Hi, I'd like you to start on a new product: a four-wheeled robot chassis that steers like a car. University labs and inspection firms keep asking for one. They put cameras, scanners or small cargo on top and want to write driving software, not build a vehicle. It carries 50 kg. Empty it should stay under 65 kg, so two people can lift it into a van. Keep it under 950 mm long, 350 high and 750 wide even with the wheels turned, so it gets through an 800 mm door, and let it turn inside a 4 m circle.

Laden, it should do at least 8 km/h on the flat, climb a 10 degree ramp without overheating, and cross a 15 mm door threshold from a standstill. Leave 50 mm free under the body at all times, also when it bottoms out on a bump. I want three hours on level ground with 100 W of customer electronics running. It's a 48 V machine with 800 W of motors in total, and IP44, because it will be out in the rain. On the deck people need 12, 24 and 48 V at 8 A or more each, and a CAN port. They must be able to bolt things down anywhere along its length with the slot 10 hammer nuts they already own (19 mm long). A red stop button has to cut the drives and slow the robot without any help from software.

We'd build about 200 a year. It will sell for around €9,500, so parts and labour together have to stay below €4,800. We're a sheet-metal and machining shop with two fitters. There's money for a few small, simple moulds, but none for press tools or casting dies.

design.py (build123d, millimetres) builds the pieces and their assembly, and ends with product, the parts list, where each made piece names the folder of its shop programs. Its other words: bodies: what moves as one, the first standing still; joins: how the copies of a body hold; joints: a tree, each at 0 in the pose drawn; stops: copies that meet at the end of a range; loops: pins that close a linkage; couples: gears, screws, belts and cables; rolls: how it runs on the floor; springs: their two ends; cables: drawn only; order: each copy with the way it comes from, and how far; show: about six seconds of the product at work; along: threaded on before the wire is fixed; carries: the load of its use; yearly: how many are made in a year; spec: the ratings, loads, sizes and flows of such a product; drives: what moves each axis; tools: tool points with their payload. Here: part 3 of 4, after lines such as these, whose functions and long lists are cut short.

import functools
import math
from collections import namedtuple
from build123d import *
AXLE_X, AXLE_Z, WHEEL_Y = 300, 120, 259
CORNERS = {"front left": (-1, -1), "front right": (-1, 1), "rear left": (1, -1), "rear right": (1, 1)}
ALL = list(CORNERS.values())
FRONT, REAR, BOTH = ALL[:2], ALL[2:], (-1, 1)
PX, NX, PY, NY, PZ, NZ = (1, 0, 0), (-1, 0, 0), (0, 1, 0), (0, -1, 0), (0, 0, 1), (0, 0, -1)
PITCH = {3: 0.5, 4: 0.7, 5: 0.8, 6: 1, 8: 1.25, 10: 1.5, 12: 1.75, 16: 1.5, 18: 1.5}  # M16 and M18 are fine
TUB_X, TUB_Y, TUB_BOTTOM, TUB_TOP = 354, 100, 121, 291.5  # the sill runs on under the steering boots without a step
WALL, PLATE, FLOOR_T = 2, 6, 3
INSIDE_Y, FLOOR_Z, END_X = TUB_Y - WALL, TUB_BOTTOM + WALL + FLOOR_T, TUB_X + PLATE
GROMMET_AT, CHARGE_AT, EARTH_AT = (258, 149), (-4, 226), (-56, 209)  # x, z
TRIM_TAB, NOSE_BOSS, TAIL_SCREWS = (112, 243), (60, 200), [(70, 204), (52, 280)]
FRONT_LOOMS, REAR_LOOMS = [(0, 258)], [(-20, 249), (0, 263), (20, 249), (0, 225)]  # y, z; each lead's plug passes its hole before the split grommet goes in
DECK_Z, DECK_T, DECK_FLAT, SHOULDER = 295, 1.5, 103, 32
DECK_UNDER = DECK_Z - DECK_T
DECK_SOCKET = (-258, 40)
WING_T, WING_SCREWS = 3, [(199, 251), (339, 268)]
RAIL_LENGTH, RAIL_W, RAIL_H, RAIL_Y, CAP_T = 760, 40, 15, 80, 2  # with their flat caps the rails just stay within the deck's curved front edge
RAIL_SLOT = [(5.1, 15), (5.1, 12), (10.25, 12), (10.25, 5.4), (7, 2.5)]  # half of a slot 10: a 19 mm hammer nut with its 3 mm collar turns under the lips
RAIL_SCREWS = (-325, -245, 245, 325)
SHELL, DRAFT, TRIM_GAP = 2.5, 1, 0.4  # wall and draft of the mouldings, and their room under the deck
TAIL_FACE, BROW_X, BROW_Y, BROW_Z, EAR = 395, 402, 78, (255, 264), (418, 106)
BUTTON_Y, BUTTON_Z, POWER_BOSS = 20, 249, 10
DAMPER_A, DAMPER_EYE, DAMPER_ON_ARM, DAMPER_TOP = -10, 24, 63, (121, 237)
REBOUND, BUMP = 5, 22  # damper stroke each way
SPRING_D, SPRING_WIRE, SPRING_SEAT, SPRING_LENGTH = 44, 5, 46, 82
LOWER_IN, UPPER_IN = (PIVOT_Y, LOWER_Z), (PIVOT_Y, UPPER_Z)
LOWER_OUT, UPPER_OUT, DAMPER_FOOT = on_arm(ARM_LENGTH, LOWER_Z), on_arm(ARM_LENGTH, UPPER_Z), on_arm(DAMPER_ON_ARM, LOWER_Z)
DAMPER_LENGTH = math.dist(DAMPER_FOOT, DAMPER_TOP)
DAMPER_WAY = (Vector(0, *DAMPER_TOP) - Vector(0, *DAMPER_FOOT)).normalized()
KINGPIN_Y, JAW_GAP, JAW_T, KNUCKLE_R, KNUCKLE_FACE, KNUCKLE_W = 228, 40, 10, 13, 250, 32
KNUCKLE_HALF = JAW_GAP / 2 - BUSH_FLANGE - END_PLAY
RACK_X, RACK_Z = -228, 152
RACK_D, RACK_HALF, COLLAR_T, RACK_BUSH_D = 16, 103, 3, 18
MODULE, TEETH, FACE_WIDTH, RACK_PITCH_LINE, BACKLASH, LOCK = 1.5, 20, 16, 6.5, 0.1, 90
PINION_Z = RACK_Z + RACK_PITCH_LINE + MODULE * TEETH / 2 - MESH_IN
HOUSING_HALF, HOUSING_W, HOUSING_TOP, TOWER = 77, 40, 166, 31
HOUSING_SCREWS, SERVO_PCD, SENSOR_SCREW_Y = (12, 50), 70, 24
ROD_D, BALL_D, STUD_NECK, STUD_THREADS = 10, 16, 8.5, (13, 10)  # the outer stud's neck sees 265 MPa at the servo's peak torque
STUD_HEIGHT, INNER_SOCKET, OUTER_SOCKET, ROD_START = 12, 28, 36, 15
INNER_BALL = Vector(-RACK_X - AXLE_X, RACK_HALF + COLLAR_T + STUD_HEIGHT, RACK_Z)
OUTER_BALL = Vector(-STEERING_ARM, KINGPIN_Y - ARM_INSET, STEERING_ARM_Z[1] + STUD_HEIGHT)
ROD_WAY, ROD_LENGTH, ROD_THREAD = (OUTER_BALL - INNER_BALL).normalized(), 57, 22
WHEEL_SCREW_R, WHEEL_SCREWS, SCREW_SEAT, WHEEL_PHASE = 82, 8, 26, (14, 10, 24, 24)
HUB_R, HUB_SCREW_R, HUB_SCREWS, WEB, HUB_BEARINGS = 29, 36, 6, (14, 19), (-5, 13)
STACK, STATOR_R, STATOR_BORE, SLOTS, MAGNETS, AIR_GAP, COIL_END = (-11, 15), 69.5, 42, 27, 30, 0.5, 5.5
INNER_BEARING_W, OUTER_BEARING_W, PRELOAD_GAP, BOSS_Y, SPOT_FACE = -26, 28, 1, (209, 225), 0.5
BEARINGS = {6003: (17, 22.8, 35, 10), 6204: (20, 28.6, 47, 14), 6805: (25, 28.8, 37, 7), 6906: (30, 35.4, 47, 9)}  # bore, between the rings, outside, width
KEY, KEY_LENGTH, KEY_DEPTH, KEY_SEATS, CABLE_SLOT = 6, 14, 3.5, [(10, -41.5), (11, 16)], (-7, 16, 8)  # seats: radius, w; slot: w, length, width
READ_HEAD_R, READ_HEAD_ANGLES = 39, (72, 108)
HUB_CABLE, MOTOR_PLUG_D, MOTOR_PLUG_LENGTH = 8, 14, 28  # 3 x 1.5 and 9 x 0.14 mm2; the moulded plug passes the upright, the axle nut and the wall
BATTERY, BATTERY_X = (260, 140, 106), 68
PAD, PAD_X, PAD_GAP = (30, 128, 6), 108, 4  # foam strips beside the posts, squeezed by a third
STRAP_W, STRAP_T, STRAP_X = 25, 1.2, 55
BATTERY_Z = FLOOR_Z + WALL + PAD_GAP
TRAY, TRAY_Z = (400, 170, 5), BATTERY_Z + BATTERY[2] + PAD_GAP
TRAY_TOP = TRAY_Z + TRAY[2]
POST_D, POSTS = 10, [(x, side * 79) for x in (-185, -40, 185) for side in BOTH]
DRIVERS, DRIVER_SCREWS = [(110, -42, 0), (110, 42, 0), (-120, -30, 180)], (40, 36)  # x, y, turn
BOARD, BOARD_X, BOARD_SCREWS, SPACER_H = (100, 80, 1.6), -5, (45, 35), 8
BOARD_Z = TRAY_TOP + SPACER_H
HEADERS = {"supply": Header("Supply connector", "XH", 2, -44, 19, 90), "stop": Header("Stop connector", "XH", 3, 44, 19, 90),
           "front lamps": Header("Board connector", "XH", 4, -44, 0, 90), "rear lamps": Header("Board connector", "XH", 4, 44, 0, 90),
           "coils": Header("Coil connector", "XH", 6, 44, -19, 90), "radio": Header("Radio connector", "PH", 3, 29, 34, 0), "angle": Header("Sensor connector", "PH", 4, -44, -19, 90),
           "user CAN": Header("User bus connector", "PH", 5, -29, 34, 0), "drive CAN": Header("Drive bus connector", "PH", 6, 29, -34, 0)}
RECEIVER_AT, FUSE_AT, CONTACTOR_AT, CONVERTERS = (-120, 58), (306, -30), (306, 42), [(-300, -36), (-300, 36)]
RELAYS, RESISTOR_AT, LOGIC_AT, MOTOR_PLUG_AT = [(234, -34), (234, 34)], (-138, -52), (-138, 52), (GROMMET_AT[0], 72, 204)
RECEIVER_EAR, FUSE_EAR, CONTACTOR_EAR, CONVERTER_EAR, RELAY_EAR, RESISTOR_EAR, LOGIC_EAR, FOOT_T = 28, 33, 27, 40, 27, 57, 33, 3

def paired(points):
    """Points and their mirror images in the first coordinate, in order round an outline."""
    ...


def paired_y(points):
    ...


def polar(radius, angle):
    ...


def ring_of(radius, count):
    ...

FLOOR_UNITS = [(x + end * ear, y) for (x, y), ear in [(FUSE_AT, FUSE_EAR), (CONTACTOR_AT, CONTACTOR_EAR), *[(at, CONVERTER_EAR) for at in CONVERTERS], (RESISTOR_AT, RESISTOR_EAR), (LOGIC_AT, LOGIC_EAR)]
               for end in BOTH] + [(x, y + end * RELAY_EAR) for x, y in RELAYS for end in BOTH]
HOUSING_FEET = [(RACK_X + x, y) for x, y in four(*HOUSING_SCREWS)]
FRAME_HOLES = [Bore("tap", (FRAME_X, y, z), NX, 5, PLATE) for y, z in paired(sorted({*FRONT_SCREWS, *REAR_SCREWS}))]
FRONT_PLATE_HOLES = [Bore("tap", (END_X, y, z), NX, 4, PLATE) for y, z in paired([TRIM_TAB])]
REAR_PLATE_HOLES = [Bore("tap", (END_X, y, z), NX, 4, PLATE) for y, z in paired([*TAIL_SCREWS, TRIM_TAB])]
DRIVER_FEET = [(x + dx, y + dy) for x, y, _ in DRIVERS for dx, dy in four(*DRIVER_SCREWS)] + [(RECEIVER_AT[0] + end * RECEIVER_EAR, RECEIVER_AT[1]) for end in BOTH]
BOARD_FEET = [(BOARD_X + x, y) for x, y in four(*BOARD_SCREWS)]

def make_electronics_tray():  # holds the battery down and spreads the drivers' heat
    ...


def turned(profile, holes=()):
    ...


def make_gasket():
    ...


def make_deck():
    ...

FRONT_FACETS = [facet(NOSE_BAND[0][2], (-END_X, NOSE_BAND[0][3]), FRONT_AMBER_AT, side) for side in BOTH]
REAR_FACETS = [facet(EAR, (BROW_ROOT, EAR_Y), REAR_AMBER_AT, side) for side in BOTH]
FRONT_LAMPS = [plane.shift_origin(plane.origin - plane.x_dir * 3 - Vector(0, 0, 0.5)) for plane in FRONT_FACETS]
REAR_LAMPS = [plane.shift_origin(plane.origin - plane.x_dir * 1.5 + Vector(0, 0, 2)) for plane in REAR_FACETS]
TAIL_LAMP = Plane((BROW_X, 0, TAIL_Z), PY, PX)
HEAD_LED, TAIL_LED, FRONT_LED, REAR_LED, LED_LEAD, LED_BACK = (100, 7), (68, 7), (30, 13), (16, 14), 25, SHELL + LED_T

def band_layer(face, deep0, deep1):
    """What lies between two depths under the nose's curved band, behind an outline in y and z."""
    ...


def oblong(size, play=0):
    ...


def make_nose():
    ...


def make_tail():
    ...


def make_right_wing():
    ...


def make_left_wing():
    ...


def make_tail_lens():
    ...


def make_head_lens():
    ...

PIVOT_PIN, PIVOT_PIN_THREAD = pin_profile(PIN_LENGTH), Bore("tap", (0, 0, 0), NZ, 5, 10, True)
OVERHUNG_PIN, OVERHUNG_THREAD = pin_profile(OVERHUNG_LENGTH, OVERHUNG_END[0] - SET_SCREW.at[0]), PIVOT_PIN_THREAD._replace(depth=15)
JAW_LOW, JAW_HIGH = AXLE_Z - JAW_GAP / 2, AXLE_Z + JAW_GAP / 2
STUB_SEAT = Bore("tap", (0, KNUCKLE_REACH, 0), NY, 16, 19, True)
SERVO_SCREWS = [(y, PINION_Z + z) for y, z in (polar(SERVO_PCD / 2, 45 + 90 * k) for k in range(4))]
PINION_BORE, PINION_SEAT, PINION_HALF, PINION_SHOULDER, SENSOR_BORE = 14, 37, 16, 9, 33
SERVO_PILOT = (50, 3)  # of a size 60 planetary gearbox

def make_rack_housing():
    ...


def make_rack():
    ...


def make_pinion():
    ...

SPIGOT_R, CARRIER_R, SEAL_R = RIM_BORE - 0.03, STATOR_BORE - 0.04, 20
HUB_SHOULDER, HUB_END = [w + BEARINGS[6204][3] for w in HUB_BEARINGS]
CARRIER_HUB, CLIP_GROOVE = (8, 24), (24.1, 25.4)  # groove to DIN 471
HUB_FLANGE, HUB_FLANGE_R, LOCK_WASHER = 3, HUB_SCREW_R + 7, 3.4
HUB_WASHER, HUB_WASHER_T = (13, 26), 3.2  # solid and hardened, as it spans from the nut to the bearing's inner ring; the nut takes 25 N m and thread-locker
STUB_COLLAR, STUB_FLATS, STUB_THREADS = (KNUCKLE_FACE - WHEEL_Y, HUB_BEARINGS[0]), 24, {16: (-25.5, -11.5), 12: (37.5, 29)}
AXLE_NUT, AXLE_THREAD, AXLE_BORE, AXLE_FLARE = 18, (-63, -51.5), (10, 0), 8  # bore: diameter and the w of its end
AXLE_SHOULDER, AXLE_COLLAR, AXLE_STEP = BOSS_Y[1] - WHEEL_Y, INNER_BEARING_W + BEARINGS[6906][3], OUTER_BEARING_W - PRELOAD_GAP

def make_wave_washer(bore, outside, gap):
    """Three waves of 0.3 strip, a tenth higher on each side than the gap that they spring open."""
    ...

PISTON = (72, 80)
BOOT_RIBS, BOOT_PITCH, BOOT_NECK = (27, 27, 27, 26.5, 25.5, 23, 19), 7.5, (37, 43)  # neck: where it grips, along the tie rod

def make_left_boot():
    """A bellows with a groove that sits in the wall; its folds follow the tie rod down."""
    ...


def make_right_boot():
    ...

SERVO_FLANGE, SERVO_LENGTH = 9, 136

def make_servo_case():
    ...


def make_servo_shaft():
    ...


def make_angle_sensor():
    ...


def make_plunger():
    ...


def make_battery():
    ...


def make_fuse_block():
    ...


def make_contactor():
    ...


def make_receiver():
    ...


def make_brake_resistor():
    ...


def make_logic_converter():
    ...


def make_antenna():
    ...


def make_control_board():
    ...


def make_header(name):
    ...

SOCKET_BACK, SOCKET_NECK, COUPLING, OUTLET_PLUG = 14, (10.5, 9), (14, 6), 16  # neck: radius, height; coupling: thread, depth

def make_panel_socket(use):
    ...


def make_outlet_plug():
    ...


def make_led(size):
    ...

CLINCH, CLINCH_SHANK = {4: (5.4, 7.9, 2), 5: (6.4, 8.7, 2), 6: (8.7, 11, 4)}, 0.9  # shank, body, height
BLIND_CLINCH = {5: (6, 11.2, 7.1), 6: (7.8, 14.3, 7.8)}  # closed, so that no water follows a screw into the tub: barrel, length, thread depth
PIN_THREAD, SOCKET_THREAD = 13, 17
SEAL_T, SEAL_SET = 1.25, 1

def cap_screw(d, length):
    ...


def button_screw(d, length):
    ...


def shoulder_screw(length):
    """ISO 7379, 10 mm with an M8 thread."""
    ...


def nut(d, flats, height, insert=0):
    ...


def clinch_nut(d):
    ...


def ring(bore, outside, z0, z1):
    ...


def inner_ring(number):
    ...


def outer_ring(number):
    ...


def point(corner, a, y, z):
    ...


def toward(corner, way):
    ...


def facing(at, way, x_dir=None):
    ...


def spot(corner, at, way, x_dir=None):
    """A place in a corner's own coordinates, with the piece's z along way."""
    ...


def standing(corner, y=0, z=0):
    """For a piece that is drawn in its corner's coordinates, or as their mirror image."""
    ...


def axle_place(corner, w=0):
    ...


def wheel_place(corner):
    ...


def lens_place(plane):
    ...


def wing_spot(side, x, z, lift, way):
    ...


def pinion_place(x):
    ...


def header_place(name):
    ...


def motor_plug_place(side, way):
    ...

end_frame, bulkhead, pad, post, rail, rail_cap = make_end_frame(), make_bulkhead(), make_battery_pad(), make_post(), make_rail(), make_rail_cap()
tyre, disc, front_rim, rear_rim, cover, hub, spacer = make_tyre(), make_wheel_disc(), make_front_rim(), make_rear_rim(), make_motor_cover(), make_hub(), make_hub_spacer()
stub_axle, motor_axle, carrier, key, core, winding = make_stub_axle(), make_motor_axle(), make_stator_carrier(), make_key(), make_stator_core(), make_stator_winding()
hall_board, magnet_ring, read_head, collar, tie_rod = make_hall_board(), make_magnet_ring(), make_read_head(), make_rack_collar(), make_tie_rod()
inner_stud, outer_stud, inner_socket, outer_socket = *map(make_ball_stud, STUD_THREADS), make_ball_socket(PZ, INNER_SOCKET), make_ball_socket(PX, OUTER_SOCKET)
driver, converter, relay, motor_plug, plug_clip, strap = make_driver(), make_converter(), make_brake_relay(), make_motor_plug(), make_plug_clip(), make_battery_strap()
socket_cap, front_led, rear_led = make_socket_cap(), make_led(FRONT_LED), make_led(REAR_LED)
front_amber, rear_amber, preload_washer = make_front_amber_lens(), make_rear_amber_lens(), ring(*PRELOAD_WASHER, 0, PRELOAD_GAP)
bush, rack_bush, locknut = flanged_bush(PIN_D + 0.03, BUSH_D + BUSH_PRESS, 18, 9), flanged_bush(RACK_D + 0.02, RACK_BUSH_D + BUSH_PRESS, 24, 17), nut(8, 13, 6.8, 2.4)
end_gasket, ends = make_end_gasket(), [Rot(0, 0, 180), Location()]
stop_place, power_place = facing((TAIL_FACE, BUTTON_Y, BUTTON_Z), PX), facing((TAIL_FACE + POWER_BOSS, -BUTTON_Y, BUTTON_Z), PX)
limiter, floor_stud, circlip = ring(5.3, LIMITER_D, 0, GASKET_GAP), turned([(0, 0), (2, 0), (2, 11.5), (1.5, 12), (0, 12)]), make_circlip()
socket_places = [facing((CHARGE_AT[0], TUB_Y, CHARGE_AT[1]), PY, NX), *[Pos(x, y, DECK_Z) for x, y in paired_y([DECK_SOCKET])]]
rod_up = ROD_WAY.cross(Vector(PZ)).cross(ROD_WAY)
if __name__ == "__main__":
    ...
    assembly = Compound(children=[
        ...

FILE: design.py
        *[spot(c, (0, KINGPIN_Y, AXLE_Z + end * KNUCKLE_HALF), (0, 0, end)) * bush for c in FRONT for end in BOTH],  # Kingpin bush
        *[spot(c, (0, KINGPIN_Y, JAW_HIGH + JAW_T), PZ) * shoulder_screw(60) for c in FRONT],  # Kingpin
        *[spot(c, (0, KINGPIN_Y, JAW_LOW - JAW_T), NZ) * locknut for c in FRONT],  # Kingpin nut
        Pos(RACK_X, 0, 0) * make_rack_housing(),  # Rack housing-1
        *[facing((x, y, FLOOR_Z - FLOOR_T), NZ) * ring(6, 10, 0, SEAL_T) for x, y in HOUSING_FEET],  # Housing seal
        *[facing((x, y, FLOOR_Z - FLOOR_T - SEAL_SET), NZ) * button_screw(6, 16) for x, y in HOUSING_FEET],  # Housing screw
        *[facing((RACK_X, side * HOUSING_HALF, RACK_Z), (0, side, 0)) * rack_bush for side in BOTH],  # Rack bush
        Pos(RACK_X, 0, FLOOR_Z) * make_plunger(),  # Rack plunger-1
        facing((RACK_X, 0, RACK_Z), PY, PZ) * make_rack(),  # Rack-1
        *[facing((RACK_X, side * RACK_HALF, RACK_Z), (0, side, 0)) * collar for side in BOTH],  # Rack collar
        pinion_place(0) * make_pinion(),  # Pinion-1
        *[pinion_place(x) * inner_ring(6805) for x in (-PINION_HALF, PINION_HALF - BEARINGS[6805][3])],  # Pinion bearing inner
        *[pinion_place(x) * outer_ring(6805) for x in (-PINION_HALF, PINION_HALF - BEARINGS[6805][3])],  # Pinion bearing outer
        pinion_place(PINION_HALF) * make_wave_washer(30, 36.6, HOUSING_W / 2 - SERVO_PILOT[1] - PINION_HALF),  # Wave washer-1
        pinion_place(HOUSING_W / 2) * make_servo_case(),  # Steering servo-1
        pinion_place(HOUSING_W / 2) * make_servo_shaft(),  # Servo shaft-1
        *[facing((RACK_X + HOUSING_W / 2 + SERVO_FLANGE, y, z), PX) * cap_screw(5, 16) for y, z in SERVO_SCREWS],  # Servo screw
        pinion_place(-18) * ring(0, 6, 0, 3),  # Sensor magnet-1
        facing((RACK_X - HOUSING_W / 2, 0, PINION_Z), NX, PY) * make_angle_sensor(),  # Angle sensor-1
        *[facing((RACK_X - HOUSING_W / 2 - FOOT_T, side * SENSOR_SCREW_Y, PINION_Z), NX) * cap_screw(3, 8) for side in BOTH],  # Sensor screw
        *[spot(c, INNER_BALL, PY) * inner_stud for c in FRONT],  # Inner ball stud
        *[spot(c, INNER_BALL, ROD_WAY) * inner_socket for c in FRONT],  # Inner ball socket
        *[spot(c, INNER_BALL + ROD_WAY * ROD_START, ROD_WAY) * tie_rod for c in FRONT],  # Tie rod
        *[spot(c, ball + way * length, way) * nut(ROD_D, 16, 5) for c in FRONT for ball, way, length in ((INNER_BALL, ROD_WAY, INNER_SOCKET), (OUTER_BALL, -ROD_WAY, OUTER_SOCKET))],  # Jam nut
        *[spot(c, OUTER_BALL, PZ) * outer_stud for c in FRONT],  # Outer ball stud
        *[spot(c, OUTER_BALL, rod_up, tuple(-ROD_WAY)) * outer_socket for c in FRONT],  # Outer ball socket
        standing(FRONT[0]) * make_left_boot(),  # Left boot-1
        standing(FRONT[1]) * make_right_boot(),  # Right boot-1
        *[axle_place(c) * stub_axle for c in FRONT],  # Stub axle
        *[axle_place(c, w) * inner_ring(6204) for c in FRONT for w in HUB_BEARINGS],  # Hub bearing inner
        *[axle_place(c, w) * outer_ring(6204) for c in FRONT for w in HUB_BEARINGS],  # Hub bearing outer
        *[axle_place(c) * spacer for c in FRONT],  # Hub spacer
        *[axle_place(c, HUB_END) * ring(*HUB_WASHER, 0, HUB_WASHER_T) for c in FRONT],  # Hub washer
        *[axle_place(c, HUB_END + HUB_WASHER_T) * nut(12, 18, 6) for c in FRONT],  # Hub nut
        *[wheel_place(c) * hub for c in FRONT],  # Hub
        *[wheel_place(c) * front_rim for c in FRONT],  # Front rim
        *[wheel_place(c) * Pos(x, y, WEB[1]) * button_screw(6, 16) for c in FRONT for x, y in ring_of(HUB_SCREW_R, HUB_SCREWS)],  # Hub screw
        *[axle_place(c) * motor_axle for c in REAR],  # Motor axle
        *[axle_place(c, w) * Pos(r - KEY_DEPTH, 0, 0) * key for c in REAR for r, w in KEY_SEATS],  # Key
        *[spot(c, (0, BOSS_Y[0] + SPOT_FACE, AXLE_Z), NY) * ring(19.5, 29, 0, LOCK_WASHER) for c in REAR],  # Axle washer
        *[spot(c, (0, BOSS_Y[0] + SPOT_FACE - LOCK_WASHER, AXLE_Z), NY, PX) * nut(AXLE_NUT, 27, 9) for c in REAR],  # Axle nut
        *[axle_place(c, AXLE_THREAD[0] + AXLE_FLARE) * ring(HUB_CABLE, AXLE_BORE[0] + 0.5, 3, 13) for c in REAR],  # Cable seal
        *[axle_place(c, AXLE_STEP) * preload_washer for c in REAR],  # Preload washer
        *[axle_place(c, CLIP_GROOVE[0]) * circlip for c in REAR],  # Circlip
        *[axle_place(c) * carrier for c in REAR],  # Stator carrier
        *[axle_place(c) * core for c in REAR],  # Stator
        *[axle_place(c) * winding for c in REAR],  # Stator winding
        *[axle_place(c) * hall_board for c in REAR],  # Hall board
        *[axle_place(c) * read_head for c in REAR],  # Encoder head
        *[axle_place(c) * facing((*polar(READ_HEAD_R, angle), STACK[0] - FOOT_T), NZ) * cap_screw(3, 8) for c in REAR for angle in READ_HEAD_ANGLES],  # Encoder screw
        *[axle_place(c) * ring(56.1, 64, -20, -17) for c in REAR],  # Encoder ring
        *[axle_place(c, INNER_BEARING_W) * inner_ring(6906) for c in REAR],  # Cover bearing inner
        *[axle_place(c, INNER_BEARING_W) * outer_ring(6906) for c in REAR],  # Cover bearing outer
        *[axle_place(c, OUTER_BEARING_W) * inner_ring(6003) for c in REAR],  # Disc bearing inner

        *[axle_place(c, OUTER_BEARING_W) * outer_ring(6003) for c in REAR],  # Disc bearing outer
        *[axle_place(c, INNER_BEARING_W - 6) * ring(29.6, 2 * SEAL_R + 0.2, 0, 5) for c in REAR],  # Axle seal
        *[wheel_place(c) * magnet_ring for c in REAR],  # Rotor
        *[wheel_place(c) * rear_rim for c in REAR],  # Rear rim
        *[wheel_place(c) * cover for c in REAR],  # Motor cover
        *[wheel_place(c) * facing((x, y, -SCREW_SEAT), NZ) * button_screw(4, 12) for c in REAR for x, y in ring_of(WHEEL_SCREW_R, WHEEL_SCREWS)],  # Cover screw
        *[facing(point(c, 0, WHEEL_Y, AXLE_Z), PY, PZ) * tyre for c in ALL],  # Tyre
        *[wheel_place(c) * disc for c in ALL],  # Wheel disc
        *[wheel_place(c) * Pos(x, y, SCREW_SEAT) * cap_screw(4, 12) for c in ALL for x, y in ring_of(WHEEL_SCREW_R, WHEEL_SCREWS)],  # Disc screw
        *[Pos(BATTERY_X + end * PAD_X, 0, z - PAD_GAP / 2) * pad for z in (BATTERY_Z, TRAY_Z) for end in BOTH],  # Battery pad
        Pos(BATTERY_X, 0, BATTERY_Z) * make_battery(),  # Battery-1
        *[Pos(BATTERY_X + end * STRAP_X, 0, BATTERY_Z) * strap for end in BOTH],  # Battery strap
        *[Pos(x, y, FLOOR_Z) * post for x, y in POSTS],  # Post
        *[facing((x, y, FLOOR_Z - FLOOR_T), NZ) * ring(5, 9, 0, SEAL_T) for x, y in POSTS],  # Post seal
        *[facing((x, y, z), way) * button_screw(5, 12) for z, way in ((FLOOR_Z - FLOOR_T - SEAL_SET, NZ), (TRAY_TOP, PZ)) for x, y in POSTS],  # Post screw
        Pos(0, 0, TRAY_Z) * make_electronics_tray(),  # Electronics tray-1
        *[Pos(x, y, TRAY_TOP) * Rot(0, 0, turn) * driver for x, y, turn in DRIVERS],  # Motor driver
        Pos(*RECEIVER_AT, TRAY_TOP) * make_receiver(),  # Receiver-1
        facing((TAIL_FACE - SHELL, *REAR_LOOMS[3]), NX, PY) * make_antenna(),  # Antenna-1
        *[Pos(x, y, TRAY_TOP + FOOT_T) * cap_screw(3, 8) for x, y in DRIVER_FEET],  # Driver screw
        *[Pos(x, y, TRAY_TOP) * ring(3.2, 6, 0, SPACER_H) for x, y in BOARD_FEET],  # Board spacer
        Pos(BOARD_X, 0, BOARD_Z) * make_control_board(),  # Control board-1
        *[header_place(name) * make_header(name) for name in ("front lamps", "rear lamps")],  # Board connector
        header_place("supply") * make_header("supply"),  # Supply connector-1
        header_place("stop") * make_header("stop"),  # Stop connector-1
        header_place("coils") * make_header("coils"),  # Coil connector-1
        header_place("radio") * make_header("radio"),  # Radio connector-1
        header_place("angle") * make_header("angle"),  # Sensor connector-1
        header_place("user CAN") * make_header("user CAN"),  # User bus connector-1
        header_place("drive CAN") * make_header("drive CAN"),  # Drive bus connector-1
        *[Pos(x, y, BOARD_Z + BOARD[2]) * cap_screw(3, 14) for x, y in BOARD_FEET],  # Board screw
        *[Pos(x, y, FLOOR_Z) * converter for x, y in CONVERTERS[:1]],  # Converter 24 V
        *[Pos(x, y, FLOOR_Z) * converter for x, y in CONVERTERS[1:]],  # Converter 12 V
        Pos(*FUSE_AT, FLOOR_Z) * make_fuse_block(),  # Fuse block-1
        Pos(*CONTACTOR_AT, FLOOR_Z) * make_contactor(),  # Contactor-1
        *[Pos(x, y, FLOOR_Z) * Rot(0, 0, 90) * relay for x, y in RELAYS],  # Brake relay
        Pos(*RESISTOR_AT, FLOOR_Z) * make_brake_resistor(),  # Brake resistor-1
        Pos(*LOGIC_AT, FLOOR_Z) * make_logic_converter(),  # Logic converter-1
        *[motor_plug_place(side, NZ) * motor_plug for side in BOTH],  # Hub plug
        *[motor_plug_place(side, PZ) * motor_plug for side in BOTH],  # Hub socket
        *[motor_plug_place(side, PZ) * Pos(0, 0, 10) * plug_clip for side in BOTH],  # Plug clip
        *[Pos(x, y, FLOOR_Z - FLOOR_T) * floor_stud for x, y in FLOOR_UNITS],  # Floor stud
        *[Pos(x, y, FLOOR_Z + FOOT_T) * nut(4, 7, 3.2, 1.8) for x, y in FLOOR_UNITS],  # Floor nut
        socket_places[0] * make_panel_socket("charge"),  # Charge socket-1
        socket_places[2] * make_panel_socket("outlet"),  # Deck socket-1
        socket_places[2] * Pos(0, 0, -SOCKET_BACK) * make_outlet_plug(),  # Outlet plug-1
        socket_places[1] * make_panel_socket("CAN"),  # Data socket-1
        *[place * socket_cap for place in socket_places],  # Socket cap
        *[place * ring(20, 24.6, 0, 1) for place in socket_places],  # Socket seal
        *[place * nut(20, 24, 5) for place in (facing((CHARGE_AT[0], INSIDE_Y, CHARGE_AT[1]), NY), *[facing((x, y, DECK_UNDER), NZ) for x, y in paired_y([DECK_SOCKET])])],  # Socket nut
        Location() * make_nose(),  # Nose-1
        *[facing((-END_X, y, z), PX) * ring(4, 5, -6, 0) for y, z in paired([NOSE_BOSS])],  # Nose insert
        *[facing((-TUB_X, y, z), PX) * button_screw(4, 12) for y, z in paired([NOSE_BOSS])],  # Nose screw
        *[facing((end * (END_X + SHELL), y, z), (end, 0, 0)) * button_screw(4, 8) for end in BOTH for y, z in paired([TRIM_TAB])],  # Tab screw
        Location() * make_head_lens(),  # Head lens-1
        Location() * band_layer(oblong(HEAD_LED), SHELL, LED_BACK),  # Head lamp-1
        *[lens_place(plane) * front_amber for plane in FRONT_FACETS],  # Front amber lens
        Location() * make_tail(),  # Tail-1
        *[facing((TAIL_FACE, y, z), PX) * button_screw(4, 40) for y, z in paired(TAIL_SCREWS[:1])],  # Tail screw
        *[facing((TAIL_FACE, y, z), PX) * button_screw(4, 40) for y, z in paired(TAIL_SCREWS[1:])],  # Brow screw
        lens_place(TAIL_LAMP) * make_tail_lens(),  # Tail lens-1
        TAIL_LAMP.offset(-LED_BACK).location * make_led(TAIL_LED),  # Tail lamp-1
        *[lens_place(plane) * rear_amber for plane in REAR_FACETS],  # Rear amber lens
        *[plane.offset(-LED_BACK).location * front_led for plane in FRONT_LAMPS],  # Front corner lamp
        *[plane.offset(-LED_BACK).location * rear_led for plane in REAR_LAMPS],  # Rear corner lamp
        power_place * turned([(0, -34), (7, -34), (7, -24), (9.5, -24), (9.5, 0), (12.5, 0), (12.5, 1), (11.5, 2), (7.5, 2), (7.5, -2), (0, -2)]),  # Power button-1
        power_place * ring(0, 15, -2, 2.3),  # Power button cap-1
        facing((TAIL_FACE - SHELL, -BUTTON_Y, BUTTON_Z), NX) * nut(19, 22, 4),  # Power button nut-1
        stop_place * turned([(0, -28), (7, -28), (7, -12), (8, -12), (8, 0), (14, 0), (14, 2.5), (9, 3), (9, 6), (0, 6)]),  # Stop button-1
        stop_place * turned([(0, 6), (11, 6), (14.5, 8), (14.5, 15, 2), (0, 16)]),  # Stop button head-1
        facing((TAIL_FACE - SHELL, BUTTON_Y, BUTTON_Z), NX) * nut(16, 19, 4),  # Stop button nut-1
        Location() * make_gasket(),  # Gasket-1
        *[Pos(x, side * RAIL_Y, TUB_TOP) * limiter for side in BOTH for x in RAIL_SCREWS],  # Deck spacer
        Location() * make_deck(),  # Deck-1
        Location() * make_left_wing(),  # Left wing-1
        Location() * make_right_wing(),  # Right wing-1
        *[wing_spot(side, x, z, -DECK_T, -1) * clinch_nut(4) for side in BOTH for x, z in WING_SCREWS],  # Skirt nut
        *[wing_spot(side, *WING_SCREWS[0], WING_T, 1) * button_screw(4, 8) for side in BOTH],  # Wing tip screw
        *[wing_spot(side, *WING_SCREWS[1], WING_T, 1) * button_screw(4, 8) for side in BOTH],  # Wing root screw
        *[Pos(0, side * RAIL_Y, DECK_Z) * rail for side in BOTH],  # Rail
        *[Pos(0, side * RAIL_Y, DECK_Z) * end * Pos(RAIL_LENGTH / 2, 0, 0) * rail_cap for side in BOTH for end in ends],  # Rail cap
        *[Pos(x, side * RAIL_Y, DECK_Z + RAIL_SLOT[-1][1]) * button_screw(5, 12) for side in BOTH for x in RAIL_SCREWS],  # Rail screw
        *[facing((x, side * RAIL_Y, TUB_TOP - WALL), NZ) * clinch_nut(5) for side in BOTH for x in RAIL_SCREWS],  # Rail nut
    ])


# Pieces

STEEL, SHEET_STEEL, ALUMINIUM, SHAFT_STEEL, STAINLESS = "mild steel S235", "steel DC01", "aluminium 6061-T6", "alloy steel 42CrMo4", "stainless steel 303"  # 42CrMo4 comes quenched and tempered
BLACK, WHEEL_BLACK, TRIM, BRIGHT = "#1e1e20 paint", "#2c2c2e paint", "#242426 plastic", "stainless steel"


def threads_of(holes):
    return [thread(False, h.d, PITCH[h.d], h.at, Vector(h.at) + Vector(h.way) * h.depth) for h in holes if h.kind == "tap"]


def thread(male, d, pitch, start, end):
    """A thread between two points, or between two heights on the piece's z axis."""
    start, end = [(0, 0, p) if isinstance(p, (int, float)) else p for p in (start, end)]
    return {"male": male, "d": d, "pitch": pitch, "from": start, "to": end}


def made(name, material, finish, threads=()):
    return {name: {"folder": name.lower().replace(" ", "_"), "material": material, "finish": finish, **({"threads": threads} if threads else {})}}


def bought(title, *names, **facts):
    return {name: {"bought": title, **facts} for name in names}


def blind_nuts(d, *names):
    return bought(f"blind self-clinching nut M{d}", *names, material=STEEL, finish="zinc steel", threads=[thread(False, d, PITCH[d], -CLINCH_SHANK, BLIND_CLINCH[d][2] - CLINCH_SHANK)])


def pins(length, *names):
    return bought(f"shoulder screw ISO 7379 10 x {length}, M8", *names, material="stainless steel 304", finish=BRIGHT, threads=[thread(True, 8, 1.25, -length, -length - PIN_THREAD)])


DAMPER = "coil-over damper 150 mm, stroke 27 mm, spring 26 N/mm of free length 88 mm"
MOTOR = "frameless outer-rotor motor 48 V 350 W, 27 slots, 30 magnets, with Hall board"
SERVO = "servo gear motor 48 V 100 W, planetary gearbox 50:1"
ENCODER = "magnetic ring encoder 5 V, 4096 counts"
POWER, STOP = "latching push button 19 mm 60 V 3 A IP65", "emergency stop button 16 mm, two break contacts, twist release, 24 V 3 A IP65"
INNER_JOINT, OUTER_JOINT = "in-line ball joint M10, 30 degrees of swing", "angle ball joint M10, 30 degrees of swing"
PANEL_THREAD = thread(True, 20, 1, 0, -SOCKET_BACK)
stud_thread = lambda length: [thread(True, ROD_D, PITCH[ROD_D], -STUD_HEIGHT, -STUD_HEIGHT - length)]
socket_thread = lambda way, length: [thread(False, ROD_D, PITCH[ROD_D], Vector(way) * length, Vector(way) * (length - SOCKET_THREAD))]
PIECES = {
    **made("Floor", STEEL, BLACK), **made("Left wall", STEEL, BLACK), **made("Right wall", STEEL, BLACK),
    **made("End frame", STEEL, BLACK, threads_of(FRAME_HOLES)), **made("Bulkhead", STEEL, BLACK), **made("Battery tray", STEEL, BLACK),
    **made("Front plate", STEEL, BLACK, threads_of(FRONT_PLATE_HOLES)), **made("Rear plate", STEEL, BLACK, threads_of(REAR_PLATE_HOLES)),
    **made("Bracket A", ALUMINIUM, BLACK), **made("Bracket B", ALUMINIUM, BLACK), **made("Lower wishbone", ALUMINIUM, "aluminium"), **made("Upper wishbone", ALUMINIUM, "aluminium"),
    **made("Pivot pin", SHAFT_STEEL, "nickel", threads_of([PIVOT_PIN_THREAD])), **made("Overhung pin", SHAFT_STEEL, "nickel", threads_of([OVERHUNG_THREAD])),
    **made("Pivot cap", STAINLESS, BRIGHT), **made("Front upright", ALUMINIUM, BLACK), **made("Rear upright", ALUMINIUM, BLACK),
    **made("Left knuckle", ALUMINIUM, BLACK, threads_of([STUB_SEAT])), **made("Right knuckle", ALUMINIUM, BLACK, threads_of([STUB_SEAT])),
    **made("Rack housing", ALUMINIUM, "aluminium"), **made("Rack", SHAFT_STEEL, "blackened steel"), **made("Pinion", SHAFT_STEEL, "blackened steel"),
    **made("Rack collar", STAINLESS, BRIGHT), **made("Tie rod", STAINLESS, BRIGHT, [thread(True, ROD_D, PITCH[ROD_D], *span) for span in ((0, ROD_THREAD), (ROD_LENGTH, ROD_LENGTH - ROD_THREAD))]),
    **made("Stub axle", SHAFT_STEEL, "zinc steel", [thread(True, d, PITCH[d], *span) for d, span in STUB_THREADS.items()]), **made("Hub spacer", STAINLESS, BRIGHT),
    **made("Hub", ALUMINIUM, BLACK), **made("Front rim", ALUMINIUM, WHEEL_BLACK), **made("Motor axle", SHAFT_STEEL, "zinc steel", [thread(True, AXLE_NUT, PITCH[AXLE_NUT], *AXLE_THREAD)]),
    **made("Stator carrier", ALUMINIUM, "aluminium"), **made("Rear rim", ALUMINIUM, WHEEL_BLACK), **made("Motor cover", ALUMINIUM, WHEEL_BLACK), **made("Wheel disc", ALUMINIUM, WHEEL_BLACK),
    **made("Battery pad", "foam", "black rubber"), **made("Post", ALUMINIUM, "aluminium"), **made("Electronics tray", "aluminium 5052-H32", "aluminium"),
    **made("Control board", "FR4", "green plastic"), **made("Nose", "ASA", TRIM), **made("Tail", "ASA", TRIM), **made("Left wing", "PA12", TRIM), **made("Right wing", "PA12", TRIM),
    **made("Head lens", "acrylic", "white plastic"), **made("Tail lens", "acrylic", "#e8262d plastic"),
    **made("Front amber lens", "acrylic", "#f2e81e plastic"), **made("Rear amber lens", "acrylic", "#f2e81e plastic"),
    **made("Gasket", "foam", "black rubber"), **made("End gasket", "foam", "black rubber"),
    **made("Deck", SHEET_STEEL, "white paint"), **made("Rail", "aluminium 6063-T6", "aluminium"), **made("Rail cap", "ASA", TRIM),
    **bought("ISO7380 M5x16", "Plate screw", finish=BRIGHT), **bought("ISO7380 M5x12", "Post screw", finish=BRIGHT),
    **bought("ISO7380 M5x12", "Rail screw", finish=BRIGHT), **bought("ISO7380 M5x10", "Bonding screw", finish=BRIGHT), **bought("ISO7040 M5", "Bonding nut"),
    **bought("ISO7380 M6x14", "Bracket screw", finish="blackened steel"), **bought("ISO7380 M6x16", "Hub screw", "Housing screw", finish=BRIGHT),
    **bought("ISO7380 M4x12", "Cover screw", "Nose screw", finish="blackened steel"), **bought("ISO7380 M4x8", "Tab screw", "Wing tip screw", finish=BRIGHT),
    **bought("ISO7380 M4x8", "Wing root screw", finish="blackened steel"), **bought("ISO7380 M4x40", "Tail screw", finish=BRIGHT), **bought("ISO7380 M4x40", "Brow screw", finish="blackened steel"),
    **bought("ISO4762 M8x50", "Damper top screw", finish=BRIGHT), **bought("ISO4762 M8x90", "Damper foot screw", finish=BRIGHT), **bought("ISO4762 M5x16", "Servo screw"),
    **bought("ISO4762 M4x12", "Disc screw", finish=BRIGHT), **bought("ISO4762 M3x8", "Sensor screw", "Encoder screw", "Driver screw"), **bought("ISO4762 M3x14", "Board screw"),
    **bought("ISO7040 M8", "Lower hinge nut", "Upper hinge nut", "Damper top nut", "Damper foot nut", "Kingpin nut", finish=BRIGHT),
    **bought("ISO4035 M10", "Jam nut", finish="brass"), **bought("ISO4035 M12", "Hub nut"), **bought("ISO10642 M5x20", "Pivot screw", finish=BRIGHT), **bought("ISO4026 M4x6", "Set screw", finish=BRIGHT),
    **bought("thin nut ISO 8675 M18x1.5", "Axle nut", material="steel C45", finish="zinc steel", threads=[thread(False, AXLE_NUT, PITCH[AXLE_NUT], 0, 9)]),
    **blind_nuts(6, "Bracket nut"), **blind_nuts(5, "Rail nut"), **bought("CLINCH M4", "Skirt nut"), **bought("INSERT M4x6", "Nose insert"), **bought("MAGNET 6x3", "Sensor magnet"),
    **bought("STUD M4x12", "Floor stud"), **bought("ISO10511 M4", "Floor nut"), **bought("spacer 5.3 x 9 x 2", "Plate spacer", "Deck spacer", material=STEEL, finish="zinc steel"),
    **bought("BEARING 6805", "Pinion bearing inner", "Pinion bearing outer"),
    **bought("sealed ball bearing 6204 2RS, 20 x 47 x 14", "Hub bearing inner", "Hub bearing outer", material="bearing steel 100Cr6", finish="steel"),
    **bought("sealed ball bearing 6906 C3, 30 x 47 x 9", "Cover bearing inner", "Cover bearing outer", material="bearing steel 100Cr6", finish="steel"),
    **bought("sealed ball bearing 6003 C3, 17 x 35 x 10", "Disc bearing inner", "Disc bearing outer", material="bearing steel 100Cr6", finish="steel"),
    **pins(40, "Upper hinge screw"), **pins(60, "Lower hinge screw", "Kingpin"),
    **bought("wrapped flanged bush 10 x 12 x 9, bronze with PTFE", "Lower bush", "Upper bush", "Upright bush", "Kingpin bush", material="phosphor bronze", finish="copper"),
    **bought("wrapped flanged bush 16 x 18 x 17, bronze with PTFE", "Rack bush", material="phosphor bronze", finish="copper"),
    **bought("hardened washer JIS B 1186, 13 x 26 x 3.2", "Hub washer", material="steel C45", finish="zinc steel"),
    **bought("wedge-lock washer pair 19.5 x 29 x 3.4", "Axle washer", material="steel C45", finish="zinc steel"),
    **bought("circlip DIN 471 22 x 1.2", "Circlip", material="spring steel", finish="blackened steel", flexible=True),
    **bought("wave spring washer 30 x 36.6 x 0.3, free height 2.5", "Wave washer", material="spring steel", finish="blackened steel", flexible=True),
    **bought("shim washer 17 x 22 x 1", "Preload washer", material="steel C45", finish="blackened steel"),
    **bought("bonded seal M5", "Bonding seal", "Post seal", material="rubber NBR", finish="black rubber"), **bought("bonded seal M6", "Housing seal", material="rubber NBR", finish="black rubber"),
    **bought("cable seal for a 10 mm bore, cable 8", "Cable seal", material="silicone", finish="black rubber"),
    **bought("parallel key DIN 6885 A 6 x 6 x 14", "Key", material="steel C45", finish="steel"),
    **bought("split sealing grommet for a 16 mm hole, cable 8", "Grommet", material="rubber EPDM", finish="black rubber"), **bought("spacer 3.2 x 6 x 8", "Board spacer", material="PA6", finish="white plastic"),
    **bought("split sealing grommet for a 16 mm hole in 6 mm plate, cable 3 to 4", "Plate grommet", material="rubber EPDM", finish="black rubber"),
    **bought("shaft seal 30 x 40 x 5", "Axle seal", material="rubber NBR", finish="black rubber"), **bought("solid tyre 240 x 62", "Tyre", material="rubber NR", finish="black rubber"),
    **bought("steering bellows 44 to 10", "Left boot", "Right boot", material="rubber EPDM", finish="black rubber"),
    **bought(DAMPER, "Damper body", material=ALUMINIUM, finish=BLACK, grams=130), **bought(DAMPER, "Damper rod", material="steel C45", finish="blackened steel", grams=85),
    **bought(DAMPER, "Spring", material="spring steel", finish="#d8202a paint", grams=100),
    **bought("spring plunger M10 with acetal pad, 30 N", "Rack plunger", material=STEEL, finish="blackened steel", threads=[thread(True, 10, 1.5, 0.5, 15)]),
    **bought(SERVO, "Steering servo", finish=BLACK, grams=1450), **bought(SERVO, "Servo shaft", finish="steel", material=SHAFT_STEEL, grams=90),
    **bought("absolute magnetic angle sensor 5 V, 14 bit", "Angle sensor", finish="black plastic", grams=25),
    **bought(INNER_JOINT, "Inner ball stud", material="steel C45", finish="brass", threads=stud_thread(STUD_THREADS[0])),
    **bought(INNER_JOINT, "Inner ball socket", material="zinc", finish="brass", threads=socket_thread(PZ, INNER_SOCKET)),
    **bought(OUTER_JOINT, "Outer ball stud", material="steel C45", finish="brass", threads=stud_thread(STUD_THREADS[1])),
    **bought(OUTER_JOINT, "Outer ball socket", material="zinc", finish="brass", threads=socket_thread(PX, OUTER_SOCKET)),
    **bought(MOTOR, "Stator", material="electrical steel M270-35A", finish="steel", grams=1150), **bought(MOTOR, "Stator winding", material="copper", finish="copper", grams=600),
    **bought(MOTOR, "Hall board", finish="green plastic", grams=6), **bought(MOTOR, "Rotor", material=STEEL, finish="steel", grams=660),
    **bought(ENCODER, "Encoder head", finish="black plastic", grams=5), **bought(ENCODER, "Encoder ring", finish="blackened steel", grams=25),
    **bought("lithium battery pack 48 V 20 Ah with protection board (BMS) and thermistor", "Battery", finish="#2456a8 paint", grams=8000),
    **bought("servo motor driver 48 V 15 A, 30 A peak, CAN, with brake chopper", "Motor driver", finish="#3a3f46 paint", grams=300), **bought("radio receiver 2.4 GHz 5 V", "Receiver", finish="black plastic", grams=15),
    **bought("DC-DC converter 48 V to 24 V 15 A, short-circuit proof", "Converter 24 V", finish="aluminium", grams=300),
    **bought("DC-DC converter 48 V to 12 V 15 A, short-circuit proof", "Converter 12 V", finish="aluminium", grams=300),
    **bought("DC-DC converter 48 V to 12 V 3 A, short-circuit proof", "Logic converter", finish="aluminium", grams=60),
    **bought("fuse block 80 V with 70 A main fuse, six fused ways and negative bus", "Fuse block", finish="black plastic", grams=190),
    **bought("adhesive antenna 2.4 GHz", "Antenna", finish="black plastic", grams=1), **bought("endless webbing sling 25 x 1.2", "Battery strap", finish="black plastic", grams=15),
    **bought("two-pole contactor 48 V 100 A with precharge, coil 12 V 3 W", "Contactor", finish="black plastic", grams=200),
    **bought("power relay, three changeover contacts 60 V 40 A, coil 12 V 2.5 W", "Brake relay", finish="black plastic", grams=110),
    **bought("aluminium-housed brake resistor 2.2 ohm, 100 W", "Brake resistor", finish="aluminium", grams=180),
    **bought("keyed in-line connector 14 mm, 3 poles 60 V 25 A and 9 signal poles", "Hub plug", "Hub socket", finish="black plastic", grams=10),
    **bought("adhesive stand-off clip for 14 mm", "Plug clip", material="PA6", finish="white plastic"),
    **bought("panel socket 20 mm, 2 poles, key A, 60 V 20 A IP67", "Charge socket", finish="black plastic", grams=22, threads=[PANEL_THREAD]),
    **bought("through-panel socket 20 mm, 6 poles, key B, 60 V 20 A a pole IP67", "Deck socket", finish="nickel", grams=22,
             threads=[PANEL_THREAD, thread(False, COUPLING[0], 1, -SOCKET_BACK, COUPLING[1] + 2 - SOCKET_BACK)]),
    **bought("screw-locked plug, 6 poles, key B, 60 V 20 A a pole", "Outlet plug", finish="black plastic", grams=15, threads=[thread(True, COUPLING[0], 1, 0, COUPLING[1])]),
    **bought("panel socket 20 mm, 4 poles, key C, 60 V 5 A IP67", "Data socket", finish="nickel", grams=22, threads=[PANEL_THREAD]),
    **bought("dust cap with strap for a 20 mm socket", "Socket cap", material="rubber EPDM", finish="black rubber"),
    **bought("flat sealing washer 20 x 24.6 x 1", "Socket seal", material="rubber EPDM", finish="black rubber"),
    **bought("panel nut M20x1", "Socket nut", material="brass C360", finish="nickel", threads=[thread(False, 20, 1, 0, 5)]),
    **bought("LED strip 12 V 1 W white", "Head lamp", finish="white plastic", grams=3), **bought("LED strip 12 V 0.7 W red", "Tail lamp", finish="white plastic", grams=2),
    **bought("LED module 30 x 13, 12 V 0.5 W amber", "Front corner lamp", finish="white plastic", grams=2),
    **bought("LED module 16 x 14, 12 V 0.3 W amber", "Rear corner lamp", finish="white plastic", grams=1),
    **{h.piece: {"bought": f"keyed connector JST {h.series}, {h.ways} ways, 2 A, with plug", "finish": "white plastic", "grams": 1} for h in HEADERS.values()},
    **bought(POWER, "Power button", finish=BRIGHT, grams=25, threads=[thread(True, 19, 1, 0, -24)]), **bought(POWER, "Power button cap", finish="#35d65a plastic", grams=1),
    **bought("panel nut M19x1", "Power button nut", material="brass C360", finish="nickel", threads=[thread(False, 19, 1, 0, 4)]),
    **bought(STOP, "Stop button", finish=BRIGHT, grams=25, threads=[thread(True, 16, 1, 0, -12)]), **bought(STOP, "Stop button head", finish="#d8202a plastic", grams=8),
    **bought("panel nut M16x1", "Stop button nut", material="brass C360", finish="nickel", threads=[thread(False, 16, 1, 0, 4)]),
}


# Mechanism and order of assembly

def of(name, k=0, count=1):
    """The copies of a piece in the k-th of several equal sets."""
    return [f"{name}-{k * count + i + 1}" for i in range(count)]


def one(k, *names):
    return [f"{name}-{k + 1}" for name in names]


def put(copies, way=None, travel=30):
    return {"put": [copies] if isinstance(copies, str) else copies, **({"from": way, "travel": travel} if way else {})}


def group(name, steps, way, travel):
    return [{"group": name, "steps": steps}, put("@" + name, way, travel)]


def hinge(name, on, at, axis, **more):
    return {"name": name, "type": "hinge", "on": on, "moves": name, "at": at, "axis": axis, **more}


def arm_swing(stroke):
    """Degrees that the lower wishbone rises when its damper shortens by stroke."""
    span = math.dist(LOWER_IN, DAMPER_TOP)
    opening = lambda length: math.degrees(math.acos((span ** 2 + DAMPER_ON_ARM ** 2 - length ** 2) / (2 * span * DAMPER_ON_ARM)))
    return round(opening(DAMPER_LENGTH) - opening(DAMPER_LENGTH - stroke), 2)


SWING = [arm_swing(-REBOUND), arm_swing(BUMP)]
BODIES = {"frame": ["Floor-1"], "steering": ["Pinion-1", "Servo shaft-1", "Sensor magnet-1", *of("Pinion bearing inner", 0, 2)],
          "rack": ["Rack-1", *of("Rack collar", 0, 2), *of("Inner ball stud", 0, 2)]}
JOINTS = [hinge("steering", "frame", (RACK_X, 0, PINION_Z), PX, range=[-LOCK, LOCK]),
          {"name": "rack", "type": "slide", "on": "frame", "moves": "rack", "at": (RACK_X, 0, RACK_Z), "axis": PY}]
CONNECTORS = [*dict.fromkeys(f"{header.piece}-1" for header in HEADERS.values()), "Board connector-2"]
WALLS = ["Left wall-1", "Right wall-1"]
JOINS = [*[[wall, other, "weld"] for wall in WALLS for other in ["Floor-1", *of("End frame", 0, 2), *of("Bulkhead", 0, 2)]],  # MIG; the floor seams run right through, and behind each bracket a seam inside joins the floor's edge to the wall
         *[["Floor-1", other, "weld"] for other in ["Battery tray-1", *of("End frame", 0, 2)]],
         *[[copy, wall, "press"] for k, wall in enumerate(WALLS) for copy in [*of("Rail nut", k, 4), *of("Bracket nut", k, 4), *of("Bracket nut", k + 2, 4)]],  # clinched, like the next: the sheet flows into an undercut
         *[[copy, "Floor-1", "press"] for copy in of("Floor stud", 0, len(FLOOR_UNITS))], *[[copy, "Deck-1", "press"] for copy in of("Skirt nut", 0, 4)],
         *[[copy, "Nose-1", "press"] for copy in of("Nose insert", 0, 2)],  # knurled, and melted in hot
         *[[copy, "Rack housing-1", "press"] for copy in of("Rack bush", 0, 2)], ["Pinion bearing inner-2", "Pinion-1", "press"],
         ["Sensor magnet-1", "Servo shaft-1", "glue"], *[[cap, f"Rail-{k + 1}", "press"] for k in (0, 1) for cap in of("Rail cap", k, 2)],
         *[[copy, "Battery-1", "glue"] for copy in [*of("Battery pad", 0, 4), *of("Battery strap", 0, 2)]],
         *[[cap, socket, "press"] for cap, socket in zip(of("Socket cap", 0, 3), ["Charge socket-1", "Data socket-1", "Deck socket-1"])],
         *[join for k, wall in enumerate(WALLS) for join in ([*one(k, "Plug clip"), wall, "glue"], [*one(k, "Plug clip", "Hub socket"), "clamp"])],
         *[[copy, "Nose-1", "glue"] for copy in ["Head lens-1", "Head lamp-1", *of("Front amber lens", 0, 2), *of("Front corner lamp", 0, 2)]],
         *[[copy, "Tail-1", "glue"] for copy in ["Tail lens-1", "Tail lamp-1", "Antenna-1", *of("Rear amber lens", 0, 2), *of("Rear corner lamp", 0, 2)]],
         *[[copy, "Control board-1", "solder"] for copy in CONNECTORS]]
# The hub nuts, and screws and studs without a locknut or lock washer, are set with sealing thread-locker, and the hub motors' spigots with liquid gasket
LOOPS, STOPS, SPRINGS, CORNER_STEPS = [], [], [], []
DRIVES = [{"joint": "steering", "by": ["Steering servo-1", "Servo shaft-1"], "rated": 14, "peak": 28, "speed": 210}]

for k, (name, c) in enumerate(CORNERS.items()):
    j, hand = k % 2, name.split()[1].title()
    lower, upper, post_body, damper, rod, wheel = [f"{name} {link}" for link in ("suspension", "upper wishbone", "upright", "damper", "damper rod", "wheel")]
    axis, endward, middleward, outward, inward = (c[1], 0, 0), toward(c, PX), toward(c, NX), toward(c, PY), toward(c, NY)
    upright_copy = f"{name.split()[0].title()} upright-{j + 1}"
    BODIES[lower] = [*one(k, "Lower wishbone", "Lower hinge screw", "Lower hinge nut", "Damper foot screw", "Damper foot nut"), *of("Lower bush", k, 4)]
    BODIES[upper] = [*one(k, "Upper wishbone"), *of("Upper bush", k, 6)]
    BODIES[post_body] = [upright_copy, *one(k, "Upper hinge screw", "Upper hinge nut"), *of("Upright bush", k, 2)]
    BODIES[damper], BODIES[rod] = one(k, "Damper body", "Spring"), one(k, "Damper rod")
    BODIES[wheel] = [*one(k, "Tyre", "Wheel disc"), *of("Disc screw", k, WHEEL_SCREWS)]
    on_damper = lambda s: point(c, DAMPER_A, *DAMPER_FOOT) + toward(c, DAMPER_WAY) * s
    JOINTS += [hinge(lower, "frame", point(c, 0, *LOWER_IN), axis, range=SWING, holds_by=one(k, "Spring", "Damper rod")), hinge(upper, "frame", point(c, DAMPER_A, *UPPER_IN), axis),
               hinge(post_body, lower, point(c, 0, *LOWER_OUT), axis), hinge(damper, lower, on_damper(0), axis),
               {"name": rod, "type": "slide", "on": damper, "moves": rod, "at": on_damper(PISTON[1]), "axis": toward(c, DAMPER_WAY)}]
    LOOPS += [{"between": [upper, post_body], "at": point(c, 0, *UPPER_OUT), "axis": axis}, {"between": [rod, "frame"], "at": on_damper(DAMPER_LENGTH), "axis": axis}]
    STOPS += [{"joint": lower, "at": end, "between": one(k, "Damper rod", "Damper body")} for end in SWING]
    SPRINGS.append({"copy": f"Spring-{k + 1}", "from": [damper, on_damper(SPRING_SEAT)], "to": [rod, on_damper(SPRING_SEAT + SPRING_LENGTH)]})
    bushed = {}
    for body, copies in ((lower, of("Lower bush", k, 4)), (upper, of("Upper bush", k, 6)), (post_body, of("Upright bush", k, 2))):
        JOINS += [[copy, BODIES[body][0], "press"] for copy in copies]
        bushed[body] = [put(BODIES[body][0]), put(copies[::2], middleward, 12), put(copies[1::2], endward, 12)]
    pin, caps, screws = of("Pivot pin", k, 3), of("Pivot cap", k, 4), of("Pivot screw", k, 4)
    CORNER_STEPS += [*group(upper, bushed[upper], outward, 90),
                     *[{"put": [copy], "path": [way * 45, outward * 20, (0, 0, -40)]} for copy, way in zip(pin[1:], (middleward, endward))],
                     put(one(k, "Damper body", "Damper rod", "Spring"), toward(c, -DAMPER_WAY), 70), put(one(k, "Damper top screw"), middleward, 52),
                     *group(lower, bushed[lower], NZ, 40), put(pin[0], middleward, 110),
                     *group(f"{name} pin", [put(one(k, "Overhung pin")), put(caps[3], middleward, 10), put(screws[3], middleward, 25)], middleward, 50), put(one(k, "Set screw"), NZ, 10),
                     put(caps[:2], endward, 10), put(screws[:2], endward, 25), put(caps[2], middleward, 10), put(screws[2], middleward, 25),
                     put(one(k, "Damper foot screw"), middleward, 95), put(one(k, "Damper top nut", "Damper foot nut"), endward, 18)]
    hinged = [put(one(k, "Lower hinge screw", "Upper hinge screw"), endward, 80), put(one(k, "Lower hinge nut", "Upper hinge nut"), middleward, 15)]
    closed = put(of("Disc screw", k, WHEEL_SCREWS), outward, 20)
    if c in FRONT:
        knuckle, tie, knuckle_copy, boot = f"{name} kingpin", f"{name} tie rod", f"{hand} knuckle-1", f"{hand} boot-1"
        inner_rings, outer_rings, along_rod = of("Hub bearing inner", j, 2), of("Hub bearing outer", j, 2), toward(c, ROD_WAY)
        BODIES[post_body] += one(j, "Kingpin", "Kingpin nut")
        BODIES[knuckle] = [knuckle_copy, *of("Kingpin bush", j, 2), *inner_rings, *one(j, "Stub axle", "Hub spacer", "Hub washer", "Hub nut", "Outer ball stud")]
        BODIES[tie] = [*one(j, "Tie rod", "Inner ball socket", "Outer ball socket"), *of("Jam nut", j, 2)]
        BODIES[wheel] += [*one(j, "Hub", "Front rim"), *outer_rings, *of("Hub screw", j, HUB_SCREWS)]
        JOINTS += [hinge(knuckle, post_body, point(c, 0, KINGPIN_Y, AXLE_Z), PZ), hinge(wheel, knuckle, point(c, 0, WHEEL_Y, AXLE_Z), NY),
                   {"name": tie, "type": "ball", "on": "rack", "moves": tie, "at": point(c, *INNER_BALL), "axis": along_rod}]
        LOOPS.append({"between": [tie, knuckle], "type": "ball", "at": point(c, *OUTER_BALL), "axis": PZ})
        SPRINGS.append({"copy": boot, "from": ["frame", point(c, INNER_BALL.X, TUB_Y, RACK_Z)], "to": [tie, point(c, *(INNER_BALL + ROD_WAY * BOOT_NECK[1]))]})
        JOINS += [*[[copy, knuckle_copy, "press"] for copy in of("Kingpin bush", j, 2)], *[[copy, f"Hub-{j + 1}", "press"] for copy in outer_rings], [*one(j, "Tyre", "Front rim"), "press"]]
        CORNER_STEPS += [
            put(one(j, "Rack collar"), outward, 10), put(one(j, "Inner ball stud", "Inner ball socket"), outward, 20), put(one(j, "Tie rod"), along_rod, 20),
            put(of("Jam nut", j, 2)[0], along_rod, 60), put(boot, along_rod, 110), put(of("Jam nut", j, 2)[1], along_rod, 25), put(one(j, "Outer ball stud", "Outer ball socket"), along_rod, 20),
            {"group": knuckle, "steps": [put(knuckle_copy), *[put(copy, (0, 0, end), 12) for copy, end in zip(of("Kingpin bush", j, 2), BOTH)], put(one(j, "Stub axle"), outward, 20)]},
            {"group": post_body, "steps": [*bushed[post_body], put("@" + knuckle, outward, 50), put(one(j, "Kingpin"), PZ, 80), put(one(j, "Kingpin nut"), NZ, 15)]},
            {"put": ["@" + post_body], "path": [(0, 0, -12), outward * 70]}, *hinged,
            *group(f"{name} hub", [put(one(j, "Hub")), put([inner_rings[0], outer_rings[0]], inward, 15), put(one(j, "Hub spacer"), outward, 20),
                                   put([inner_rings[1], outer_rings[1]], outward, 15)], outward, 40),
            put(one(j, "Hub washer"), outward, 15), put(one(j, "Hub nut"), outward, 15), put(one(j, "Front rim"), outward, 70), put(of("Hub screw", j, HUB_SCREWS), outward, 25),
            put(one(k, "Tyre"), outward, 70), put(one(k, "Wheel disc"), outward, 30), closed]
    else:
        BODIES[post_body] += [*one(j, "Motor axle", "Axle nut", "Stator carrier", "Stator", "Stator winding", "Hall board", "Encoder head", "Cover bearing inner", "Disc bearing inner"),
                              *one(j, "Axle washer", "Circlip", "Preload washer", "Cable seal"), *of("Key", j, 2), *of("Encoder screw", j, 2)]
        BODIES[wheel] += [*one(j, "Rear rim", "Rotor", "Motor cover", "Encoder ring", "Axle seal", "Cover bearing outer", "Disc bearing outer"), *of("Cover screw", j, WHEEL_SCREWS)]
        JOINTS.append(hinge(wheel, post_body, point(c, 0, WHEEL_Y, AXLE_Z), NY))
        DRIVES.append({"joint": wheel, "by": one(j, "Stator", "Rotor"), "rated": 15.6, "peak": 30, "speed": 1286})
        JOINS += [[*one(j, "Stator", "Stator carrier"), "glue"], [*one(j, "Stator carrier", "Motor axle"), "press"], [*one(j, "Rotor", "Rear rim"), "glue"], [*one(j, "Hall board", "Stator winding"), "glue"],
                  *[[*one(j, piece, "Motor cover"), "press"] for piece in ("Cover bearing outer", "Axle seal")], [*one(j, "Encoder ring", "Motor cover"), "glue"],
                  [f"Disc bearing outer-{j + 1}", f"Wheel disc-{k + 1}", "press"], [f"Tyre-{k + 1}", f"Rear rim-{j + 1}", "press"]]
        CORNER_STEPS += [
            {"group": f"{name} stator", "steps": [put(one(j, "Stator carrier")), put(one(j, "Stator", "Stator winding", "Hall board"), inward, 40), put(one(j, "Encoder head"), inward, 15),
                                                  put(of("Encoder screw", j, 2), inward, 15)]},
            {"group": f"{name} cover", "steps": [put(one(j, "Motor cover")), put(one(j, "Cover bearing inner", "Cover bearing outer"), outward, 15), put(one(j, "Encoder ring"), outward, 10),
                                                 put(one(j, "Axle seal"), inward, 10)]},
            {"group": f"{name} rotor", "steps": [put(one(j, "Rear rim")), put(one(j, "Rotor"), outward, 40), put(one(k, "Tyre"), outward, 70)]},
            {"group": post_body, "steps": bushed[post_body]},
            *group(wheel, [put(one(j, "Motor axle")), put(of("Key", j, 2)[1], PZ, 10), put(f"@{name} stator", outward, 60), put(one(j, "Circlip"), outward, 15), put(one(j, "Cable seal"), inward, 15),
                           put(one(j, "Preload washer"), outward, 15), put(f"@{name} cover", inward, 50), put(f"@{name} rotor", outward, 70), put(of("Cover screw", j, WHEEL_SCREWS), inward, 20),
                           *group(f"{name} disc", [put(one(k, "Wheel disc")), put(one(j, "Disc bearing inner", "Disc bearing outer"), inward, 20)], outward, 30), closed,
                           put(of("Key", j, 2)[0], PZ, 10), put("@" + post_body, inward, 30), put(one(j, "Axle washer"), inward, 15), put(one(j, "Axle nut"), inward, 15)], outward, 60), *hinged]

ORDER = [
    *[{"group": wall, "steps": [put(wall), put(of("Rail nut", k, 4), NZ, 30), put([*of("Bracket nut", k, 4), *of("Bracket nut", k + 2, 4)], (0, -BOTH[k], 0), 40)]} for k, wall in enumerate(WALLS)],
    put("Floor-1"), put(of("Floor stud", 0, len(FLOOR_UNITS)), NZ, 15), put(["Battery tray-1", *of("End frame", 0, 2)], PZ), put("@" + WALLS[0], NY, 40), put(of("Bulkhead", 0, 2), PY, 40), put("@" + WALLS[1], PY, 40),
    put(["Converter 24 V-1", "Converter 12 V-1", "Fuse block-1", "Contactor-1"], PZ, 180), put(of("Floor nut", 0, 8), PZ, 180),
    put(["Bracket A-1", "Bracket B-2"], NY), put(["Bracket A-2", "Bracket B-1", "Socket seal-1", "Bonding seal-1"], PY), put(["Charge socket-1", "Bonding screw-1"], PY),
    put(["Socket nut-1", "Bonding nut-1"], NY, 15), put("Socket cap-1", PY, 15), *[put(of("Bracket screw", k, 4), (0, c[1], 0), 40) for k, c in enumerate(ALL)],
    put("End gasket-1", NX), put(of("Plate spacer", 0, 6), NX), put("Front plate-1", NX), put([*of("Plate screw", 0, 6), "Plate grommet-1"], NX),
    put("End gasket-2", PX), put(of("Plate spacer", 1, 6), PX), put("Rear plate-1", PX), put([*of("Plate screw", 1, 6), *of("Plate grommet", 0, 5)[1:]], PX),
    {"group": "rack housing", "steps": [put("Rack housing-1"), put("Rack bush-1", NY), put("Rack bush-2", PY), put("Rack plunger-1", NZ), put("Angle sensor-1", NX),
                                        put(of("Sensor screw", 0, 2), NX), put(one(0, "Pinion bearing inner", "Pinion bearing outer"), PX, 45)]},
    {"put": ["@rack housing"], "path": [(0, 0, 10), (70, 0, 0), (0, 0, 180)]}, put(of("Housing seal", 0, 4), NZ, 10), put(of("Housing screw", 0, 4), NZ, 20), put("Rack-1", NY, 220),
    *group("steering servo", [put(["Steering servo-1", "Servo shaft-1"]), put("Sensor magnet-1", NX, 10), put("Wave washer-1", NX, 40),
                              *group("pinion", [put("Pinion-1"), put(one(1, "Pinion bearing inner", "Pinion bearing outer"), PX, 10)], NX, 40)], PX, 42),
    {"put": of("Servo screw", 0, 4), "path": [(150, 0, 0), (0, 0, 180)]},
    *group("nose", [put("Nose-1"), put([*of("Nose insert", 0, 2), "Head lamp-1", *of("Front corner lamp", 0, 2)], PX, 50), put("Head lens-1", NX, 15),
                    *[put(one(k, "Front amber lens"), plane.z_dir, 10) for k, plane in enumerate(FRONT_FACETS)]], NX, 30),
    put(of("Tab screw", 0, 2), NX, 12), {"put": of("Nose screw", 0, 2), "path": [(25, 0, 0), (0, 0, 110)]},
    *group("tail", [put("Tail-1"), put(["Tail lamp-1", "Antenna-1", *of("Rear corner lamp", 0, 2)], NX, 55), put("Tail lens-1", PX, 10),
                    *[put(one(k, "Rear amber lens"), plane.z_dir, 10) for k, plane in enumerate(REAR_FACETS)], put(["Power button-1", "Power button cap-1"], PX, 40),
                    put("Power button nut-1", NX), put(["Stop button-1", "Stop button head-1"], PX, 40), put("Stop button nut-1", NX)], PX, 30),
    put([*of("Tail screw", 0, 2), *of("Brow screw", 0, 2), *of("Tab screw", 1, 2)], PX, 50),
    *CORNER_STEPS, put("Grommet-1", NY, 15), put("Grommet-2", PY, 15),
    put(["Brake resistor-1", "Logic converter-1"], PZ, 180), {"put": of("Brake relay", 0, 2), "path": [(0, 0, 60), (30, 0, 0), (0, 0, 120)]}, put(of("Floor nut", 1, 8), PZ, 180),
    *[step for k, side in enumerate(BOTH) for step in group(f"hub connector {k + 1}", [put(one(k, "Plug clip")), put(one(k, "Hub socket", "Hub plug"), NZ, 30)], (0, -side, 0), 30)],
    put(of("Post", 0, len(POSTS)), PZ, 180), put(of("Post seal", 0, len(POSTS)), NZ, 10), put(of("Post screw", 0, len(POSTS)), NZ, 15),
    *group("battery", [put("Battery-1"), put(of("Battery strap", 0, 2), NX, 210), put(of("Battery pad", 0, 2), NZ, 10), put(of("Battery pad", 1, 2), PZ, 10)], PZ, 180),
    *group("electronics", [put("Electronics tray-1"), put([*of("Motor driver", 0, 3), "Receiver-1", *of("Board spacer", 0, 4)], PZ), put(of("Driver screw", 0, len(DRIVER_FEET)), PZ),
                           *group("board", [put("Control board-1"), put(CONNECTORS, PZ, 10)], PZ, 30), put(of("Board screw", 0, 4), PZ)], PZ, 60),
    put(of("Post screw", 1, len(POSTS)), PZ, 60), put("Gasket-1", PZ), put(of("Deck spacer", 0, 8), PZ),
